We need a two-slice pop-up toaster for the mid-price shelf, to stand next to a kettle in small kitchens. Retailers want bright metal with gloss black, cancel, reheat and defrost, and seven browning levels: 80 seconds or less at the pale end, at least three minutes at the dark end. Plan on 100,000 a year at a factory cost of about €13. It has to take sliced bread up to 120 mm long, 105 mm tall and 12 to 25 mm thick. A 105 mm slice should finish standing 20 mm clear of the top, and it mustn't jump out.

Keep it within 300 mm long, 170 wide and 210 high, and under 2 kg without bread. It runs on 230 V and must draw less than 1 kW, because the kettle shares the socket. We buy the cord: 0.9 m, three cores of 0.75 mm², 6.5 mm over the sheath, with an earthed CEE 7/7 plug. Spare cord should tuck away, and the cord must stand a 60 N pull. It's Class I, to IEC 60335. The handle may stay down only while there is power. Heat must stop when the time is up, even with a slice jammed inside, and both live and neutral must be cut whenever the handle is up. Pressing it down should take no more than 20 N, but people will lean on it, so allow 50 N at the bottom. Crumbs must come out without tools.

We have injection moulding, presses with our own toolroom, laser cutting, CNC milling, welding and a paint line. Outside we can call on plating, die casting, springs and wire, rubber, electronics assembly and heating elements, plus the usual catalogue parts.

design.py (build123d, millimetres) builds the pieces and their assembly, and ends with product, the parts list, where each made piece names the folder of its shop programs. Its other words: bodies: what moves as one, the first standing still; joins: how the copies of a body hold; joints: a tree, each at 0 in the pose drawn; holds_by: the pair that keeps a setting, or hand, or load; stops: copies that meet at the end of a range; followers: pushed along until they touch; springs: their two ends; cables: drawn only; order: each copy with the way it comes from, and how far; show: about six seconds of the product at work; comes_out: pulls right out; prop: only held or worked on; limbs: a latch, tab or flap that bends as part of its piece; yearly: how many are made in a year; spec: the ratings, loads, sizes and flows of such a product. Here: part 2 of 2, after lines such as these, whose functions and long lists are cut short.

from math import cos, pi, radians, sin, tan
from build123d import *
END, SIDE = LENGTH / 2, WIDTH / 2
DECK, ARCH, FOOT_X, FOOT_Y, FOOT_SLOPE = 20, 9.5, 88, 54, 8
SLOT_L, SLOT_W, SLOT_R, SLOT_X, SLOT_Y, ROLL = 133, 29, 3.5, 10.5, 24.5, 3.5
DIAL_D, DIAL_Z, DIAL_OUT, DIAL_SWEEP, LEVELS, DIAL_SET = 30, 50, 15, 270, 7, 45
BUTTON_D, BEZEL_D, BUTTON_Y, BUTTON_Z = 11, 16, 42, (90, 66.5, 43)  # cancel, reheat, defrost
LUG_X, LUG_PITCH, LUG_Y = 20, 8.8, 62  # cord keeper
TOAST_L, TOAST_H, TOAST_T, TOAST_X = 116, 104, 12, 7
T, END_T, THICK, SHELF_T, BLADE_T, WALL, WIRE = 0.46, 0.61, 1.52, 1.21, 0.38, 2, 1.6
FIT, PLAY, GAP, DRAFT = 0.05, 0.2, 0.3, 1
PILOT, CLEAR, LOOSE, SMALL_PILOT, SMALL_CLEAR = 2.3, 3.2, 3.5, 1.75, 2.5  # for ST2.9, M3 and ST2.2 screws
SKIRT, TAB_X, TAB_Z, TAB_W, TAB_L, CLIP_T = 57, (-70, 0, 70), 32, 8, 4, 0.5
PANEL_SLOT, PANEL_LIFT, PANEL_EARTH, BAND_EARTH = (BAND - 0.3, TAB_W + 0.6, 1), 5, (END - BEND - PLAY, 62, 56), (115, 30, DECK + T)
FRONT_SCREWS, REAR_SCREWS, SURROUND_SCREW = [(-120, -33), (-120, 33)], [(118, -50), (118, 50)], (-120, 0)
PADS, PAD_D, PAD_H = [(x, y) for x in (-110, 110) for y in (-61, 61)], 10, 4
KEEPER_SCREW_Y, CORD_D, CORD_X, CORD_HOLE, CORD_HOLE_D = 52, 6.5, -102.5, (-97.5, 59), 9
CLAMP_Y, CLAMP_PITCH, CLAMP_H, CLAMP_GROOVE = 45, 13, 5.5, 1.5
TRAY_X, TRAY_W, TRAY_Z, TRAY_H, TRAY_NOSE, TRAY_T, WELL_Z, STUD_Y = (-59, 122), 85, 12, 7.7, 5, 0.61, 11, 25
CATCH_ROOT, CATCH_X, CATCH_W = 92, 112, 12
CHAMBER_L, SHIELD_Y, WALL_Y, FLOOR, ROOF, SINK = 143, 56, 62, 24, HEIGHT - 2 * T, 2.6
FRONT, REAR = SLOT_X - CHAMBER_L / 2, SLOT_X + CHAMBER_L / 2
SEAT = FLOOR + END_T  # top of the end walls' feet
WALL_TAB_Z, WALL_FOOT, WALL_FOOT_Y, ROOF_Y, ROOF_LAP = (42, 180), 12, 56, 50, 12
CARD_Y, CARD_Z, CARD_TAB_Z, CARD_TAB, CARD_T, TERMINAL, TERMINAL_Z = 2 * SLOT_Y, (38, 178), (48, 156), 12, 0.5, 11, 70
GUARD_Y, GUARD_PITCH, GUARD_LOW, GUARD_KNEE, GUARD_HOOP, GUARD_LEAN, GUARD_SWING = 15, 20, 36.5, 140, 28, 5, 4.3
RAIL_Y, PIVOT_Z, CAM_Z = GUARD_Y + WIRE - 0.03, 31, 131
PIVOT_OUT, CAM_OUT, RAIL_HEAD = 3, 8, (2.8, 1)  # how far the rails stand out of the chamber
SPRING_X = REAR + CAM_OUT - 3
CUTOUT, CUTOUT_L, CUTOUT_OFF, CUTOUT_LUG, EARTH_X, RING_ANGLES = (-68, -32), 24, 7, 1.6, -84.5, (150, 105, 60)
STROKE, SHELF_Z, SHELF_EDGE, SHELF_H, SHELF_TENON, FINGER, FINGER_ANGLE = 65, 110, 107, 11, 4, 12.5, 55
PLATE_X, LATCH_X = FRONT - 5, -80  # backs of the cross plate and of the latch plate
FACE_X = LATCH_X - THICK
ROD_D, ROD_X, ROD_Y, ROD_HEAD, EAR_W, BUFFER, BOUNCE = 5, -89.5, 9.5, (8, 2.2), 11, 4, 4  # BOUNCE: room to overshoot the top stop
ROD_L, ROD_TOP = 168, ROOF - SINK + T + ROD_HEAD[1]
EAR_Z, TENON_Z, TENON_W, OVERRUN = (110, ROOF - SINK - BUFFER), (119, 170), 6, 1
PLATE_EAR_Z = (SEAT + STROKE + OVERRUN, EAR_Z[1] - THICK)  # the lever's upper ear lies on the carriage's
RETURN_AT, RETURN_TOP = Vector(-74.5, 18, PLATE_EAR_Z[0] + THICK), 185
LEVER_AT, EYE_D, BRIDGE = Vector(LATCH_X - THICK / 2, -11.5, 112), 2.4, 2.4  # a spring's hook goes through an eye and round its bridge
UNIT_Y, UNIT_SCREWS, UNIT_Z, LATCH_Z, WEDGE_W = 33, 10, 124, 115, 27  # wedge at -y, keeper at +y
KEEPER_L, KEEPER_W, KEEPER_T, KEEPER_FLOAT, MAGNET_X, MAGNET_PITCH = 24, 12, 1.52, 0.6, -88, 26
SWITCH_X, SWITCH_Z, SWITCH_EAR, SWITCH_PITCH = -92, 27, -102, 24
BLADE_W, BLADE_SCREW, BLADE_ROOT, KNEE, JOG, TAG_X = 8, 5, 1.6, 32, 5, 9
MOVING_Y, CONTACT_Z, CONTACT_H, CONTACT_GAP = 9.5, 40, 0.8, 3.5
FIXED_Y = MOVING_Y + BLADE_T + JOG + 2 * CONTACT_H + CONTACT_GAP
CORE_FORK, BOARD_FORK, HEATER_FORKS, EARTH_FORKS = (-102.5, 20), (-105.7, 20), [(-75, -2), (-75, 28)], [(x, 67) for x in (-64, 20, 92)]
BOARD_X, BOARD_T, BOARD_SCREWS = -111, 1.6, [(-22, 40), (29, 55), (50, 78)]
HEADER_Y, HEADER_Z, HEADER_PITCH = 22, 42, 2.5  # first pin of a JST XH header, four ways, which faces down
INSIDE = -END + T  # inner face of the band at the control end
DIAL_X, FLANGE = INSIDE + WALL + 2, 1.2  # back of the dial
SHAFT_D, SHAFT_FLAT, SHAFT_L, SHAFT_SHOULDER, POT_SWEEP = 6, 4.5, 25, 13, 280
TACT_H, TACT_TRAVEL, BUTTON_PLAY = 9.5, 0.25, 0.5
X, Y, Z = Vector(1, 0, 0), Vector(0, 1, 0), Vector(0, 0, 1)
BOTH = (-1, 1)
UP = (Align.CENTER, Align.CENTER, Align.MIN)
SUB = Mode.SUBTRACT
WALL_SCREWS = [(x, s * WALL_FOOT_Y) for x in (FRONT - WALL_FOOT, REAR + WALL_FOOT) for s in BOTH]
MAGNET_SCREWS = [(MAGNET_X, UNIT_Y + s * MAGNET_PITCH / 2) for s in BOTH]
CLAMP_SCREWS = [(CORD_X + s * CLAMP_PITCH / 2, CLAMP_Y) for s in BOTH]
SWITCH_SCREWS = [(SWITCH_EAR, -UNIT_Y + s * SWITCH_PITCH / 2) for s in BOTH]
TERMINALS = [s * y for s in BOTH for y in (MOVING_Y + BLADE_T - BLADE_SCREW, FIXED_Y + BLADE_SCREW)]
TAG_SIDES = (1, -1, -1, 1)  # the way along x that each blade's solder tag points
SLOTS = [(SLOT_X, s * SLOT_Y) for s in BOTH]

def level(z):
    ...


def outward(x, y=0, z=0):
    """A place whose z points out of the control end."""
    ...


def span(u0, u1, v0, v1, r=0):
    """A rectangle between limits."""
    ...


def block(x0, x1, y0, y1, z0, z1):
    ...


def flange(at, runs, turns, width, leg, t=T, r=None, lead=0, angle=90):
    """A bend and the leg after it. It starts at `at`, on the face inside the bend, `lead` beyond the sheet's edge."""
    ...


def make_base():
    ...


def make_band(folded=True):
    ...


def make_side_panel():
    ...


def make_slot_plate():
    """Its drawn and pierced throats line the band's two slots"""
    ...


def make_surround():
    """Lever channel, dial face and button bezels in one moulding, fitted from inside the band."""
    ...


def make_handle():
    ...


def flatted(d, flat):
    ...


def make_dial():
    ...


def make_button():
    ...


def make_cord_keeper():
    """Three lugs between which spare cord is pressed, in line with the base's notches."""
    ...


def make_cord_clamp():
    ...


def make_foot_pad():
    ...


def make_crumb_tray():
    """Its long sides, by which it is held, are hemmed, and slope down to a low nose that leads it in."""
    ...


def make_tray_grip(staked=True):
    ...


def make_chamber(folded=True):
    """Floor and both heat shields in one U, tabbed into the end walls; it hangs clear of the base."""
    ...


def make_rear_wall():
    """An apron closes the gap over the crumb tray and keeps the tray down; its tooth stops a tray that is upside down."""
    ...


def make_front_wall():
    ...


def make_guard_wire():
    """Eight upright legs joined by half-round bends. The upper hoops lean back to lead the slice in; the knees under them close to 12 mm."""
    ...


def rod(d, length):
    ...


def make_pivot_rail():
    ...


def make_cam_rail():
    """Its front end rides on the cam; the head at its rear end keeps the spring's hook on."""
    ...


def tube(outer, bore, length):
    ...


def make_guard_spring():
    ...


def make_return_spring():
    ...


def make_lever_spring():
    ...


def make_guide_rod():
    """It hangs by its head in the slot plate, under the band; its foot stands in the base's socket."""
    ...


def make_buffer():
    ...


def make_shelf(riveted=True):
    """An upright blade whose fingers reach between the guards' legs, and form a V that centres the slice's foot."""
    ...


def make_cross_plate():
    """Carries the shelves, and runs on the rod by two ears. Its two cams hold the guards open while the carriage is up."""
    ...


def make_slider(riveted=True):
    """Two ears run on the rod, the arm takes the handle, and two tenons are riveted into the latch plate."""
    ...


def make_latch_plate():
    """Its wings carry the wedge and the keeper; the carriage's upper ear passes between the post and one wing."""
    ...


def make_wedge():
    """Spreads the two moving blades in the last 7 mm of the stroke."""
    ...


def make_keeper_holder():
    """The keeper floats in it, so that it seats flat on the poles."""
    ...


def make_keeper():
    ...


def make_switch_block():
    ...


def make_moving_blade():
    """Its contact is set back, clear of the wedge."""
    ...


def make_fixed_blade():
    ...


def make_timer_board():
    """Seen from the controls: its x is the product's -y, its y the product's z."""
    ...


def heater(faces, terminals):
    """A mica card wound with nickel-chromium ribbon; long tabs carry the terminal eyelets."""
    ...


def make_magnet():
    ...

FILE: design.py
def make_cut_out():
    """It lies on the deck, off the hot steel, and opens before the base can melt."""
    with BuildPart() as p:
        add(block(-CUTOUT_OFF, 3.5, -3.5, 3.5, 0, CUTOUT_LUG))
        Hole(CLEAR / 2)
        with Locations((-CUTOUT_OFF, 0, 2.5)):
            Cylinder(2.5, CUTOUT_L, rotation=(90, 0, 0))
    return p.part


def unit_body(w, d, h, bore, floor):
    """The fixed part of a potentiometer or push switch."""
    with BuildPart() as p:
        Box(w, d, h, align=UP)
        with Locations((0, 0, floor)):
            Cylinder(bore / 2 + FIT, h, align=UP, mode=SUB)
    return p.part

def make_pot_shaft():
    with BuildPart() as p:
        with Locations((0, 0, 1)):
            Cylinder(SHAFT_D / 2, SHAFT_SHOULDER - 1, align=UP)
        with BuildSketch(level(SHAFT_SHOULDER)):
            add(flatted(SHAFT_D, SHAFT_FLAT))
        extrude(amount=SHAFT_L - SHAFT_SHOULDER)
    return p.part


def make_plug():
    """CEE 7/7: pins of 4.8 at 19 centres."""
    with BuildPart() as p:
        Cylinder(18, 18, align=UP)
        with Locations((0, 0, 18)):
            Cone(15, 5, 32, align=UP)
        with GridLocations(19, 0, 2, 1):
            Cylinder(2.4, 19, align=(Align.CENTER, Align.CENTER, Align.MAX))
    return p.part


def screw(d, length, head_d, head_h):
    with BuildPart() as p:
        Cylinder(head_d / 2, head_h, align=UP)
        fillet(p.edges().sort_by(Axis.Z)[-1], head_h / 2)
        Cylinder(d / 2, length, align=(Align.CENTER, Align.CENTER, Align.MAX))
    return p.part


def nut(d, flats, high):
    with BuildPart() as p:
        with BuildSketch():
            RegularPolygon(flats / 2, 6, major_radius=False)
            Circle(d / 2, mode=SUB)
        extrude(amount=high)
    return p.part


def spring_nut():
    """A U clip that slides on to the band's rear foot."""
    with BuildPart() as p:
        add(block(-5.6, 5, -4, 4, -CLIP_T, T + CLIP_T))
        add(block(-5.1, 5, -4, 4, 0, T), mode=SUB)
        with Locations((0, 0, T + CLIP_T)):
            Cylinder(2.3, 2.5, align=UP)
        Cylinder(1.5, 5, align=UP, mode=SUB)
        Cylinder(CLEAR / 2, 2 * CLIP_T, mode=SUB)
    return p.part


def contact():
    """A contact rivet as set: its head stands on z = 0."""
    with BuildPart() as p:
        Cylinder(1.5, CONTACT_H, align=UP)
        fillet(p.edges().sort_by(Axis.Z)[-1], 0.5)
        with Locations((0, 0, -BLADE_T - 0.3)):
            Cylinder(0.8, BLADE_T + 0.3, align=UP)
            Cylinder(1.2, 0.3, align=UP)
    return p.part


def ring_terminal():
    with BuildPart() as p:
        Cylinder(4, 0.8, align=UP)
        add(block(0, 7, -1.5, 1.5, 0, 0.8))
        Cylinder(2.15, 0.8, align=UP, mode=SUB)
        with Locations((9.5, 0, 1.7)):
            Cylinder(1.8, 6, rotation=(0, 90, 0))
    return p.part


def weld_tab():
    """Its foot lies on x = 0, and its 6.3 x 0.8 blade points to -x."""
    with BuildPart() as p:
        add(block(-0.8, 0, -4, 4, -8, 0))
        add(flange((-0.8, 0, 0), Z, -X, 6.3, 8, 0.8))
    return p.part


def make_toast():
    with BuildPart() as p:
        with BuildSketch(Plane.XZ) as s:
            add(span(-TOAST_L / 2, TOAST_L / 2, 0, TOAST_H - 5, 9))
            add(span(4 - TOAST_L / 2, TOAST_L / 2 - 4, 50, TOAST_H, 8))
        extrude(amount=TOAST_T / 2, both=True)
    return p.part


GUARDS = [(s * SLOT_Y, g) for s in BOTH for g in BOTH]  # the slot's middle, and the side of it
PLUG = Vector(0, 150, 18)

if __name__ == "__main__":
    TURN, FLIP, ALONG_X = Rot(0, 0, 180), Rot(180, 0, 0), Rot(0, 90, 0)
    long_screw, small_screw = screw(2.9, 9.5, 5.5, 2.4), screw(2.2, 6.5, 4.2, 1.8)
    panel, keeper, pad, shelf, button = make_side_panel(), make_cord_keeper(), make_foot_pad(), make_shelf(), make_button()
    wire, pivot_rail, cam_rail, guard_spring = make_guard_wire(), make_pivot_rail(), make_cam_rail(), make_guard_spring()
    moving, fixed, toast, outer_heater = make_moving_blade(), make_fixed_blade(), make_toast(), heater([1], BOTH)
    tact, plunger = unit_body(6, 6, 3.6, 3.5, 1.2), rod(3.5, TACT_H - 1.2 - TACT_TRAVEL)
    ring, earth_tab, rivet, clip = ring_terminal(), weld_tab(), contact(), spring_nut()
    switch = Pos(SWITCH_X, -UNIT_Y, SWITCH_Z)
    moving_at = [switch * place * Pos(0, -MOVING_Y - BLADE_T, 0) for place in (Pos(), TURN)]
    fixed_at = [switch * place * Pos(0, FIXED_Y, 0) for place in (TURN, Pos())]
    earth = Pos(EARTH_X, WALL_FOOT_Y, SEAT)
    earth_tabs = [*[Pos(PANEL_EARTH[0], s * PANEL_EARTH[1], PANEL_EARTH[2]) for s in BOTH], Pos(*BAND_EARTH) * TURN * ALONG_X]
    dial = outward(BOARD_X, 0, DIAL_Z) * Rot(0, 0, DIAL_SET)
    assembly = Compound(children=[
        Pos() * make_base(),  # Base-1
        Pos() * make_band(),  # Band-1
        *[place * panel for place in (TURN, Pos())],  # Side panel
        Pos() * make_slot_plate(),  # Slot plate-1
        Pos() * make_surround(),  # Surround-1
        Pos() * make_handle(),  # Handle-1
        dial * Pos(0, 0, BOARD_X - DIAL_X) * make_dial(),  # Dial-1
        *[outward(INSIDE + WALL, BUTTON_Y, z) * button for z in BUTTON_Z],  # Button
        *[Pos(LUG_X, 0, 0) * place * keeper for place in (TURN, Pos())],  # Cord keeper
        Pos(CORD_X, CLAMP_Y, FLOOR) * make_cord_clamp(),  # Cord clamp-1
        *[Pos(x, y, 0) * pad for x, y in PADS],  # Foot pad
        Pos() * make_crumb_tray(),  # Crumb tray-1
        Pos() * make_tray_grip(),  # Tray grip-1
        Pos() * make_chamber(),  # Chamber-1
        Pos(FRONT, 0, 0) * make_front_wall(),  # Front wall-1
        Pos(REAR, 0, 0) * TURN * make_rear_wall(),  # Rear wall-1
        *[Pos(SLOT_X, y, 0) * place * outer_heater for y, place in ((-CARD_Y, Pos()), (CARD_Y, TURN))],  # Outer heater
        Pos(SLOT_X, 0, 0) * heater(BOTH, [1]),  # Inner heater-1
        *[Pos(SLOT_X, y + g * GUARD_Y, 0) * Rot(0, 0, 90 - g * 90) * wire for y, g in GUARDS],  # Guard wire
        *[Pos(FRONT - PIVOT_OUT, y + g * RAIL_Y, PIVOT_Z) * ALONG_X * pivot_rail for y, g in GUARDS],  # Pivot rail
        *[Pos(FRONT - CAM_OUT, y + g * RAIL_Y, CAM_Z) * ALONG_X * cam_rail for y, g in GUARDS],  # Cam rail
        *[Pos(SPRING_X, y - RAIL_Y + WIRE / 2, CAM_Z) * Rot(-90, 0, 0) * guard_spring for _, y in SLOTS],  # Guard spring
        *[Pos(0, y, 0) * shelf for _, y in SLOTS],  # Shelf
        Pos() * make_cross_plate(),  # Cross plate-1
        Pos() * make_slider(),  # Slider-1
        Pos() * make_latch_plate(),  # Latch plate-1
        Pos(ROD_X, ROD_Y, ROD_TOP - ROD_L) * make_guide_rod(),  # Guide rod-1
        Pos(RETURN_AT) * make_return_spring(),  # Return spring-1
        Pos(LEVER_AT) * make_lever_spring(),  # Lever spring-1
        Pos(ROD_X, ROD_Y, EAR_Z[1]) * make_buffer(),  # Buffer-1
        Pos(FACE_X, -UNIT_Y, 0) * make_wedge(),  # Wedge-1
        Pos(FACE_X, UNIT_Y, 0) * make_keeper_holder(),  # Keeper holder-1
        Pos(FACE_X - 0.3 - KEEPER_W / 2, UNIT_Y, LATCH_Z) * make_keeper(),  # Keeper-1
        Pos(MAGNET_X, UNIT_Y, FLOOR) * make_magnet(),  # Magnet-1
        Pos(SWITCH_X, -UNIT_Y, DECK) * make_switch_block(),  # Switch block-1
        *[place * moving for place in moving_at],  # Moving blade
        *[place * fixed for place in fixed_at],  # Fixed blade
        *[place * Pos(0, -jog, CONTACT_Z) * Rot(90, 0, 0) * rivet for places, jog in ((moving_at, JOG), (fixed_at, 0)) for place in places],  # Contact
        Pos(*CUTOUT, DECK) * make_cut_out(),  # Cut-out-1
        outward(BOARD_X + BOARD_T) * make_timer_board(),  # Timer board-1
        outward(BOARD_X, 0, DIAL_Z) * unit_body(9.8, 11, 6.8, SHAFT_D, 1),  # Potentiometer-1
        dial * make_pot_shaft(),  # Potentiometer shaft-1
        *[outward(BOARD_X, BUTTON_Y, z) * tact for z in BUTTON_Z],  # Push switch
        *[outward(BOARD_X - 1.2 - TACT_TRAVEL, BUTTON_Y, z) * plunger for z in BUTTON_Z],  # Push switch plunger
        Pos(PLUG) * ALONG_X * make_plug(),  # Plug-1
        *[Pos(x, y, SEAT) * long_screw for x, y in WALL_SCREWS],  # Chamber screw
        *[Pos(x, y, FLOOR + 3) * long_screw for x, y in MAGNET_SCREWS],  # Magnet screw
        *[Pos(x, y, FLOOR + CLAMP_H) * screw(2.9, 13, 5.5, 2.4) for x, y in CLAMP_SCREWS],  # Clamp screw
        *[Pos(x, y, DECK + WALL) * long_screw for x, y in SWITCH_SCREWS],  # Switch screw
        *[outward(BOARD_X + BOARD_T, y, z) * FLIP * long_screw for y, z in BOARD_SCREWS],  # Board screw
        *[Pos(x, y, DECK - WALL) * FLIP * long_screw for x, y in FRONT_SCREWS],  # Front screw
        Pos(*SURROUND_SCREW, DECK) * FLIP * long_screw,  # Surround screw-1

        *[Pos(x, y, DECK - WALL) * FLIP * screw(3, 6, 5.6, 2.4) for x, y in REAR_SCREWS],  # Rear screw
        *[Pos(x, y, DECK) * clip for x, y in REAR_SCREWS],  # Spring nut
        *[Pos(LUG_X, s * KEEPER_SCREW_Y, DECK - 2 * WALL) * FLIP * small_screw for s in BOTH],  # Cord keeper screw
        *[switch * Pos(0, y, BLADE_T) * small_screw for y in TERMINALS],  # Terminal screw
        *[Pos(LATCH_X, s * UNIT_Y + k * UNIT_SCREWS / 2, UNIT_Z) * ALONG_X * small_screw for s in BOTH for k in BOTH],  # Carriage screw
        Pos(*CUTOUT, DECK + CUTOUT_LUG) * long_screw,  # Cut-out screw-1
        earth * Pos(0, 0, -END_T) * FLIP * screw(4, 10, 10, 1.5),  # Earth screw-1
        *[earth * Pos(0, 0, 0.8 * k) * Rot(0, 0, angle) * ring for k, angle in enumerate(RING_ANGLES)],  # Ring terminal
        earth * Pos(0, 0, 2.4) * tube(8, 4.3, 0.5),  # Earth washer-1
        earth * Pos(0, 0, 2.9) * nut(4, 7, 3.2),  # Earth nut-1
        *[place * earth_tab for place in earth_tabs],  # Earth tab
        *[Pos(TOAST_X, y, SHELF_Z) * toast for _, y in SLOTS],  # Toast
    ])


def made(name, material, finish, **more):
    return {name: {"folder": name.lower().replace(" ", "_"), "material": material, "finish": finish, **more}}


def copies(name, *numbers):
    return [f"{name}-{n}" for n in numbers]


def put(names, way, travel):
    return {"put": [names] if isinstance(names, str) else names, "from": way, "travel": travel}


def lead(colour, *points, d=2):
    """A wire through (x, y, z, direction) points on the frame."""
    return {"d": d, "finish": f"{colour} rubber", "through": [["frame", list(p[:3]), list(p[3])] for p in points]}


GALVANISED, STAINLESS, FERRITIC, V0 = "galvanised steel DX51D", "stainless steel 304", "stainless steel 430", "PBT-GF30 V0"
POT, TACT = "potentiometer 9 mm 250k linear, 280 degrees, 6 mm flatted insulated shaft", "tactile push switch 6x6x9.5"
BUTTONS, POLES, BUTTON_TRAVEL = ("cancel", "reheat", "defrost"), ("live", "neutral"), BUTTON_PLAY + TACT_TRAVEL
# The mains cord: in at the far notch, under the base, up through the deck and under the clamp
CORD = [(PLUG.X + 50, PLUG.Y, PLUG.Z, X), (110, 125, 3.5, -Y), (65, 100, 3.5, -X), (LUG_X + LUG_PITCH / 2, SIDE + 2, 8, -Y), (LUG_X + LUG_PITCH / 2, 56, 8, -Y),
        (0, 40, 4.5, -X), (-70, 64, 4.5, -X), (*CORD_HOLE, 16, Z), (CORD_X, CLAMP_Y + 6, DECK + 3.5, -Y), (CORD_X, CLAMP_Y - 8, DECK + 3.3, -Y)]
FRONT_EYE, REAR_EYE, LOW_EYE, HIGH_EYE = FRONT - TERMINAL - 1.2, REAR + TERMINAL + 1.2, TERMINAL_Z - 3, TERMINAL_Z + 3


def tag(k, way):
    return (SWITCH_X + TAG_SIDES[k] * (TAG_X + 1.5), TERMINALS[k] - UNIT_Y, SWITCH_Z + BLADE_T, way)


def panel_tab(s, way):
    return (PANEL_EARTH[0] - 9, s * PANEL_EARTH[1], PANEL_EARTH[2] + 1.2, way)


def fork(at, layer, way):
    return (*at, DECK + 1 + 1.6 * layer, way)


def ring_end(k, sign):
    way = X.rotate(Axis.Z, RING_ANGLES[k])
    return (*(Vector(EARTH_X, WALL_FOOT_Y, SEAT + 1.7 + 0.8 * k) + way * 12.5), way * sign)


def to_header(k):
    """Through the fork, round the slack loop behind the fence, and up into way k of the board's plug."""
    y = HEADER_Y - k * HEADER_PITCH
    return [fork(BOARD_FORK, k, -Y), (BOARD_X + 2, -4, DECK + 2 + 1.6 * k, -X), (BOARD_X - 3, y, DECK + 8, Z), (BOARD_X - 3, y, HEADER_Z - 1, Z)]


def blade_limb(name, piece, rivet, y, angle):
    return {"name": name, "of": piece, "with": [rivet], "box": [[-BLADE_W, -JOG - 1, BLADE_ROOT], [BLADE_W, 1, CONTACT_Z + 4]],
            "at": [SWITCH_X, y - UNIT_Y, SWITCH_Z + BLADE_ROOT], "axis": [-1 if y > 0 else 1, 0, 0], "range": [0, angle]}


product = {
    "name": "Two-slice pop-up toaster",
    "yearly": 100000,
    "pieces": {
        **made("Base", "PP V0", "#e6e6e6 plastic"),
        **made("Band", FERRITIC, "polished stainless steel", set=True),
        **made("Side panel", "steel DC01", "gloss black paint"),
        **made("Slot plate", FERRITIC, "polished stainless steel"),
        **made("Surround", V0, "black plastic"),
        **made("Handle", "PC-ABS", "chrome"),
        **made("Dial", "ABS", "chrome"),
        **made("Button", "PC V0", "dark grey translucent plastic"),  # smoked, lit by a lamp on the board
        **made("Cord keeper", "PP", "black plastic"),
        **made("Cord clamp", "PA6", "white plastic"),
        **made("Foot pad", "rubber", "grey rubber"),
        **made("Crumb tray", "aluminium 5052-H32", "aluminium"),
        **made("Tray grip", "PP", "#e6e6e6 plastic", set=True),
        **made("Chamber", GALVANISED, "zinc steel", set=True),
        **made("Front wall", GALVANISED, "zinc steel"),
        **made("Rear wall", GALVANISED, "zinc steel"),
        **made("Guard wire", STAINLESS, "stainless steel"),
        **made("Pivot rail", STAINLESS, "stainless steel"),
        **made("Cam rail", STAINLESS, "stainless steel"),
        **made("Guard spring", STAINLESS, "stainless steel"),
        **made("Shelf", FERRITIC, "stainless steel", set=True),
        **made("Cross plate", GALVANISED, "zinc steel"),
        **made("Slider", GALVANISED, "zinc steel", set=True),
        **made("Latch plate", GALVANISED, "zinc steel"),
        **made("Guide rod", STAINLESS, "stainless steel"),
        **made("Return spring", "spring steel", "steel"),
        **made("Lever spring", "spring steel", "steel"),
        **made("Buffer", "silicone", "red rubber"),
        **made("Wedge", V0, "black plastic"),
        **made("Keeper holder", V0, "black plastic"),
        **made("Keeper", "steel DC01", "zinc steel"),
        **made("Switch block", V0, "white plastic"),
        **made("Moving blade", "phosphor bronze", "bronze", flexible=True),
        **made("Fixed blade", "phosphor bronze", "bronze", flexible=True),
        **made("Timer board", "FR4", "green plastic"),
        # the three cards are wound to order, and share the 230 V in series
        "Outer heater": {"bought": "wound mica heater card 62 V 230 W with 12 V tap", "material": "mica", "finish": "#9a9080 paint", "grams": 28},
        "Inner heater": {"bought": "wound mica heater card 106 V 390 W, two-sided", "material": "mica", "finish": "#9a9080 paint", "grams": 32},
        # the magnet's winding is at mains potential, and the earthed latch plate comes down beside it
        "Magnet": {"bought": "holding electromagnet 12 V 0.6 W 30 N, E core, class F winding 155 C, on a bobbin and taped as basic insulation to IEC 60335-1",
                   "material": "steel", "finish": "steel", "grams": 16},
        "Cut-out": {"bought": "thermal fuse 250 V 10 A 142 C, in a glass-fibre sleeve and P clip", "material": "glass fibre", "finish": "white plastic", "grams": 2},
        "Contact": {"bought": "silver-nickel contact rivet 3 x 0.8, shank 1.6", "material": "silver", "finish": "silver", "grams": 0.07},
        "Potentiometer": {"bought": POT, "finish": "steel", "grams": 2},
        "Potentiometer shaft": {"bought": POT, "finish": "black plastic", "grams": 1},
        "Push switch": {"bought": TACT, "finish": "black plastic", "grams": 0.2},
        "Push switch plunger": {"bought": TACT, "finish": "black plastic", "grams": 0.1},
        "Plug": {"bought": "mains plug CEE 7/7 250 V 16 A, moulded on cord 3 x 0.75", "material": "PVC", "finish": "black plastic", "grams": 40},
        **{f"{name} screw": {"bought": "TAPPING 2.9x9.5"} for name in ("Chamber", "Magnet", "Switch", "Board", "Front", "Surround", "Cut-out")},
        "Clamp screw": {"bought": "TAPPING 2.9x13"},
        **{f"{name} screw": {"bought": "TAPPING 2.2x6.5"} for name in ("Cord keeper", "Terminal", "Carriage")},
        "Spring nut": {"bought": "U clip chimney nut M3", "material": "spring steel", "finish": "blackened steel", "grams": 0.7,
                       "threads": [{"male": False, "d": 3, "pitch": 0.5, "from": [0, 0, T], "to": [0, 0, T + CLIP_T + 2.5]}]},
        "Rear screw": {"bought": "ISO7045 M3x6"},
        "Earth screw": {"bought": "projection weld screw M4 x 10", "material": "steel", "finish": "steel", "grams": 1.7,
                        "threads": [{"male": True, "d": 4, "pitch": 0.7, "from": [0, 0, 0], "to": [0, 0, -10]}]},
        "Earth nut": {"bought": "ISO4032 M4"},
        "Earth washer": {"bought": "toothed lock washer DIN 6798 M4", "material": "spring steel", "finish": "zinc steel", "grams": 0.2},
        "Ring terminal": {"bought": "crimp ring terminal M4, 0.5 to 1.5 mm2", "material": "copper", "finish": "tin", "grams": 0.6},
        "Earth tab": {"bought": "angled weld tab 6.3 x 0.8 for an earth terminal", "material": "steel", "finish": "steel", "grams": 0.8},
        "Toast": {"bought": "slice of toast", "prop": True, "material": "bread", "finish": "#d08a3c paint", "grams": 28},
    },
    "bodies": {
        "frame": ["Base-1"],
        "lever": ["Slider-1", "Latch plate-1", "Handle-1", "Wedge-1", "Keeper holder-1", "Keeper-1", "Buffer-1", *copies("Carriage screw", 1, 2, 3, 4)],
        "carriage": ["Cross plate-1", *copies("Shelf", 1, 2), *copies("Toast", 1, 2)],
        **{f"guard {n}": [f"Guard wire-{n}", f"Pivot rail-{n}", f"Cam rail-{n}"] for n in (1, 2, 3, 4)},
        "dial": ["Dial-1", "Potentiometer shaft-1"],
        **{name: [f"Button-{n}"] for n, name in enumerate(BUTTONS, 1)},
        **{f"{name} switch": [f"Push switch plunger-{n}"] for n, name in enumerate(BUTTONS, 1)},
        "tray": ["Crumb tray-1", "Tray grip-1"],
    },
    "joins": [
        *[["Chamber-1", wall, "stake"] for wall in ("Front wall-1", "Rear wall-1")],  # folded tabs
        *[["Slot plate-1", wall, "weld"] for wall in ("Front wall-1", "Rear wall-1")],  # spot welds
        *[[f"{rail}-{n}", f"Guard wire-{n}", "weld"] for n in (1, 2, 3, 4) for rail in ("Pivot rail", "Cam rail")],  # cross-wire resistance welds
        *[[f"Shelf-{n}", "Cross plate-1", "stake"] for n in (1, 2)],  # riveted tenons
        *[[f"Earth tab-{n}", f"Side panel-{n}", "weld"] for n in (1, 2)],  # spot welds on the rim, under the band
        ["Earth screw-1", "Front wall-1", "weld"],  # projection weld
        ["Earth tab-3", "Band-1", "weld"],  # spot welds on the rear foot
        *[["Band-1", f"Side panel-{n}", "stake"] for n in (1, 2)],  # folded tabs
        *[[f"Contact-{n}", name, "stake"] for n, name in enumerate(copies("Moving blade", 1, 2) + copies("Fixed blade", 1, 2), 1)],
        *[[f"Toast-{n}", f"Shelf-{n}", "rests"] for n in (1, 2)],
        *[[f"Foot pad-{n}", "Base-1", "press"] for n in (1, 2, 3, 4)],
        *[[name, "Timer board-1", "solder"] for name in ("Potentiometer-1", *copies("Push switch", 1, 2, 3))],
        ["Tray grip-1", "Crumb tray-1", "stake"],  # heat-staked studs
        ["Slider-1", "Latch plate-1", "stake"],  # riveted tenons
        *[[f"Spring nut-{n}", "Band-1", "clamp"] for n in (1, 2)],
        ["Handle-1", "Slider-1", "snap"],
        ["Potentiometer shaft-1", "Dial-1", "press"],  # the flat drives, the dial's flange keeps it on
    ],
    "joints": [
        {"name": "lever", "type": "slide", "on": "frame", "moves": "lever", "at": [ROD_X, ROD_Y, EAR_Z[0]], "axis": [0, 0, -1], "range": [0, STROKE]},
        # the carriage follows the lever by its spring; jammed bread leaves it this far behind
        {"name": "jam", "type": "slide", "on": "lever", "moves": "carriage", "at": [ROD_X, ROD_Y, PLATE_EAR_Z[0]], "axis": [0, 0, -1], "range": [0, STROKE + OVERRUN]},
        *[{"name": f"guard {n}", "type": "hinge", "on": "frame", "moves": f"guard {n}", "at": [SLOT_X, y + g * RAIL_Y, PIVOT_Z], "axis": [g, 0, 0], "range": [0, GUARD_SWING]}
          for n, (y, g) in enumerate(GUARDS, 1)],
        {"name": "browning", "type": "hinge", "on": "frame", "moves": "dial", "at": [BOARD_X, 0, DIAL_Z], "axis": [1, 0, 0],
         "range": [DIAL_SET - POT_SWEEP / 2, DIAL_SET + POT_SWEEP / 2], "holds_by": ["Potentiometer-1", "Potentiometer shaft-1"]},
        # a button floats by its play, so that it never leans on its switch; the switch's own spring returns the rest
        *[{"name": name, "type": "slide", "on": "frame", "moves": name, "at": [INSIDE, BUTTON_Y, z], "axis": [1, 0, 0], "range": [0, travel]}
          for button, z in zip(BUTTONS, BUTTON_Z) for name, travel in ((button, BUTTON_TRAVEL), (f"{button} switch", TACT_TRAVEL))],
        {"name": "tray", "type": "slide", "on": "frame", "moves": "tray", "at": [SLOT_X, 0, TRAY_Z], "axis": [1, 0, 0], "range": [0, TRAY_X[1] - TRAY_X[0]], "comes_out": True},
    ],
    "limbs": [
        *[blade_limb(f"{pole} blade", f"Moving blade-{n}", f"Contact-{n}", s * (MOVING_Y + BLADE_T / 2), 9) for n, s, pole in zip((1, 2), BOTH, POLES)],
        *[blade_limb(f"{pole} contact", f"Fixed blade-{n}", f"Contact-{n + 2}", s * (FIXED_Y + BLADE_T / 2), 4) for n, s, pole in zip((1, 2), BOTH, POLES)],
        {"name": "tray catch", "of": "Base-1", "box": [[CATCH_ROOT, -CATCH_W / 2 - 0.5, WELL_Z - WALL - 0.5], [CATCH_X + 4.5, CATCH_W / 2 + 0.5, TRAY_Z + 2]],
         "at": [CATCH_ROOT, 0, WELL_Z - WALL / 2], "axis": [0, 1, 0], "range": [0, 4]},
    ],
    "stops": [
        {"joint": "lever", "at": 0, "between": ["Buffer-1", "Slot plate-1"]},
        {"joint": "lever", "at": STROKE, "between": ["Keeper-1", "Magnet-1"]},
        {"joint": "jam", "at": 0, "between": ["Cross plate-1", "Slider-1"]},
        {"joint": "jam", "at": STROKE + OVERRUN, "between": ["Cross plate-1", "Front wall-1"]},
        {"joint": "tray", "at": 0, "between": ["Crumb tray-1", "Base-1"]},
        *[{"joint": name, "at": 0, "between": [f"Button-{n}", "Surround-1"]} for n, name in enumerate(BUTTONS, 1)],
        *[{"joint": f"{name} switch", "at": TACT_TRAVEL, "between": [f"Push switch plunger-{n}", f"Push switch-{n}"]} for n, name in enumerate(BUTTONS, 1)],
    ],
    "followers": [
        *[{"joint": f"guard {n}", "between": [f"Cam rail-{n}", "Cross plate-1"], "toward": 1} for n in (1, 2, 3, 4)],
        *[{"joint": f"{pole} blade", "between": [f"{pole} blade", "Wedge-1"], "toward": -1} for pole in POLES],
        *[{"joint": f"{pole} contact", "between": [f"Contact-{n + 2}", f"Contact-{n}"], "toward": -1} for n, pole in enumerate(POLES, 1)],
        *[{"joint": f"{name} switch", "between": [f"Push switch plunger-{n}", f"Button-{n}"], "toward": -1} for n, name in enumerate(BUTTONS, 1)],
        {"joint": "tray catch", "between": ["tray catch", "Crumb tray-1"], "toward": -1},
    ],
    "springs": [
        {"copy": "Return spring-1", "from": ["carriage", list(RETURN_AT)], "to": ["frame", [RETURN_AT.X, RETURN_AT.Y, RETURN_TOP]]},
        {"copy": "Lever spring-1", "from": ["lever", list(LEVER_AT)], "to": ["frame", [LEVER_AT.X, LEVER_AT.Y, ROOF - SINK]]},
        *[{"copy": f"Guard spring-{n}", "from": [f"guard {2 * n - 1}", [SPRING_X, y - RAIL_Y + WIRE / 2, CAM_Z]], "to": [f"guard {2 * n}", [SPRING_X, y + RAIL_Y - WIRE / 2, CAM_Z]]}
          for n, (_, y) in enumerate(SLOTS, 1)],
    ],
    "cables": [
        # the cord's sheath and its three cores; the band and each panel have an earth lead of their own from the stud,
        # with a bow of slack behind the chamber, so that it can be pushed on with the shell 40 above its seat
        lead("black", *CORD, d=CORD_D),
        lead("brown", *CORD, fork(CORE_FORK, 1, -Y), (-108, -20, 27, -Y), (-109, -48, 27, -Y), tag(1, X)),
        lead("blue", *CORD, fork(CORE_FORK, 2.3, -Y), (-105, -18, 28, -Y), tag(2, X - Y)),
        lead("green", *CORD, (-103, 32, 30, Z), (-105, 45, 36, Y), (-105, 62, 31, Y), ring_end(0, -1)),
        lead("green", ring_end(1, 1), (-80, 72, 24, X), *[fork(at, 0, X) for at in EARTH_FORKS], (106, 45, 28, -Y), (106, 20, 45, Z), (112, 26, 58, X + Y),
             (BAND_EARTH[0] - 1.2, BAND_EARTH[1], BAND_EARTH[2] + 9, -Z)),
        lead("green", ring_end(2, 1), *[fork(at, 1.3, X) for at in EARTH_FORKS], (108, 52, 32, -Y), (108, 28, 48, Z), (105, 46, 60, Y), panel_tab(1, X)),
        lead("green", ring_end(2, 1), *[fork(at, 2.6, X) for at in EARTH_FORKS], (104, 45, 36, -Y), (110, 0, 82, -Y), (105, -52, 60, -Y), panel_tab(-1, X)),
        # live pole, cut-out, the three cards in series, neutral pole
        lead("brown", tag(0, X), (-79, -24, 28, Y), (-77, -15, 25, X), (CUTOUT[0] - CUTOUT_OFF, CUTOUT[1] + CUTOUT_L / 2, DECK + 2.5, -Y)),
        lead("brown", (CUTOUT[0] - CUTOUT_OFF, CUTOUT[1] - CUTOUT_L / 2, DECK + 2.5, -Y), (-75, -48, 29, Z), (-74, -55, 60, Z), (FRONT_EYE, -CARD_Y - 0.3, HIGH_EYE, Y)),
        lead("white", (REAR_EYE, 0.3 - CARD_Y, LOW_EYE, Y), (REAR_EYE + 2, -SLOT_Y, LOW_EYE, Y), (REAR_EYE, -0.3, LOW_EYE, Y)),
        lead("white", (REAR_EYE, 0.3, HIGH_EYE, Y), (REAR_EYE + 2, SLOT_Y, HIGH_EYE, Y), (REAR_EYE, CARD_Y - 0.3, HIGH_EYE, Y)),
        lead("blue", (FRONT_EYE, CARD_Y + 0.3, LOW_EYE, Y), (-73, 54, 56, -Z), (-75, 46, 28, -Z), *[fork(at, 0, -Y) for at in HEATER_FORKS[::-1]], tag(3, -X)),
        # the board's plug: tap and neutral, which run under the magnet, and the magnet's two leads. It is pushed in with the shell 40 above its seat
        *[lead(colour, (FRONT_EYE, CARD_Y + 0.3, z, Y), (-76 - 2 * k, 55, 56, -Z), (-79, 45 - 2 * k, 28, -Z), (MAGNET_X, UNIT_Y - 2 * k, DECK + 1, -X), *to_header(k), d=1.4)
          for k, (colour, z) in enumerate((("red", HIGH_EYE), ("blue", LOW_EYE)))],
        *[lead("yellow", (MAGNET_X - 6, UNIT_Y + dy, FLOOR + 9, -X), *to_header(k), d=1.4) for k, dy in ((2, 1), (3, -3))],
    ],
    "order": [
        {"put": ["Base-1"]},
        put(copies("Foot pad", 1, 2, 3, 4), -Z, 10),
        put(copies("Cord keeper", 1, 2), -Z, 25),
        put(copies("Cord keeper screw", 1, 2), -Z, 25),
        put("Plug-1", Y, 10),
        *[{"group": f"blade {n}", "steps": [{"put": [name]}, put(f"Contact-{n}", way, 5)]}
          for n, (name, way) in enumerate(zip(copies("Moving blade", 1, 2) + copies("Fixed blade", 1, 2), (-Y, Y, Y, -Y)), 1)],
        {"group": "switch", "steps": [{"put": ["Switch block-1"]}, put([f"@blade {n}" for n in (1, 2, 3, 4)], Z, 20), put(copies("Terminal screw", 1, 2, 3, 4), Z, 45)]},
        put("@switch", Z, 20),
        put(["Magnet-1", "Cord clamp-1", "Cut-out-1"], Z, 50),
        put(copies("Switch screw", 1, 2) + copies("Magnet screw", 1, 2) + copies("Clamp screw", 1, 2) + ["Cut-out screw-1"], Z, 55),
        *[{"group": f"guard {n}", "steps": [{"put": [f"Guard wire-{n}"]}, put([f"Pivot rail-{n}", f"Cam rail-{n}"], g * Y, 10)]} for n, (_, g) in enumerate(GUARDS, 1)],
        {"group": "carriage", "steps": [{"put": ["Cross plate-1"]}, put(copies("Shelf", 1, 2), X, 15)]},  # riveted on the bench, the blades in a vice
        {"group": "lever", "steps": [
            {"put": ["Latch plate-1"]},
            put("Slider-1", -X, 10),
            {"group": "latch", "steps": [{"put": ["Keeper holder-1"]}, put("Keeper-1", X, 20)]},
            put(["@latch", "Wedge-1"], -X, 40),
            put(copies("Carriage screw", 1, 2, 3, 4), X, 15)]},
        {"group": "chamber", "steps": [
            {"put": ["Chamber-1"]},
            {"group": "front", "steps": [{"put": ["Front wall-1"]}, put("Earth screw-1", -Z, 20)]},
            put("@front", -X, 15),
            put(["Inner heater-1", *copies("Outer heater", 1, 2)], X, 180),
            put([f"@guard {n}" for n in (1, 2, 3, 4)], X, 180),
            put("Rear wall-1", X, 25),
            put("Slot plate-1", Z, 15),
            put("@carriage", -X, 165),
            put("@lever", -X, 40),
            put("Buffer-1", -X, 30),
            put("Guide rod-1", Z, 175),
            {"put": ["Return spring-1"], "path": [[0.8, 0, 0], [0, 60, 0]]},
            put("Lever spring-1", -X, 40),
            put(copies("Guard spring", 1, 2), X, 20)]},
        put("@chamber", Z, 60),
        put(copies("Chamber screw", 1, 2, 3, 4), Z, 180),
        *[put(name, Z, 15) for name in (*copies("Ring terminal", 1, 2, 3), "Earth washer-1", "Earth nut-1")],
        {"group": "board", "steps": [
            {"put": ["Timer board-1"]},
            put(["Potentiometer-1", "Potentiometer shaft-1"], -X, 10),
            *[put([f"Push switch-{n}", f"Push switch plunger-{n}"], -X, 30) for n in (1, 2, 3)]]},
        {"group": "controls", "steps": [{"put": ["Surround-1"]}, put(["Dial-1", *copies("Button", 1, 2, 3)], X, 30), put("@board", X, 40), put(copies("Board screw", 1, 2, 3), X, 20)]},
        *[{"group": f"panel {n}", "steps": [{"put": [f"Side panel-{n}"]}, put(f"Earth tab-{n}", -X, 10)]} for n in (1, 2)],
        {"group": "shell", "steps": [
            {"put": ["Band-1"]},
            put("Earth tab-3", Z, 15),
            put(copies("Spring nut", 1, 2), -X, 15),
            {"put": ["@controls"], "path": [[32, 0, 0], [0, 0, -180]]},
            put("Surround screw-1", -Z, 15),
            *[{"put": [f"@panel {n}"], "path": [[0, 0, -PANEL_LIFT], [0, 30 * s, 0]]} for n, s in zip((1, 2), BOTH)]]},
        put("@shell", Z, 180),
        put(copies("Front screw", 1, 2) + copies("Rear screw", 1, 2), -Z, 30),
        put("Handle-1", -X, 45),
        {"group": "tray", "steps": [{"put": ["Crumb tray-1"]}, put("Tray grip-1", X, 10)]},
        put("@tray", X, 195),
        put(copies("Toast", 1, 2), Z, 90),
    ],

    "show": [
        {"move": {"browning": 90}, "seconds": 1},
        {"move": {"lever": STROKE}, "seconds": 1.2},
        {"light": True, "seconds": 1.2},
        {"move": {"cancel": BUTTON_TRAVEL}, "seconds": 0.3},
        {"move": {"lever": 0, "cancel": 0}, "seconds": 0.4},
        {"move": {"tray": 110}, "seconds": 1},
        {"move": {"tray": 0}, "seconds": 0.9},
    ],
    "spec": {
        "volts": 230, "watts": 850,
        "hot": {name: 600 for name in ("Inner heater-1", *copies("Outer heater", 1, 2))},  # the mica; the ribbon on it is hotter
        "work": [{"drive": "lever", "by": "hand", "out": "lever", "travel": STROKE}],
        "loads": [{"joint": "lever", "newtons": 50}],
    },
}
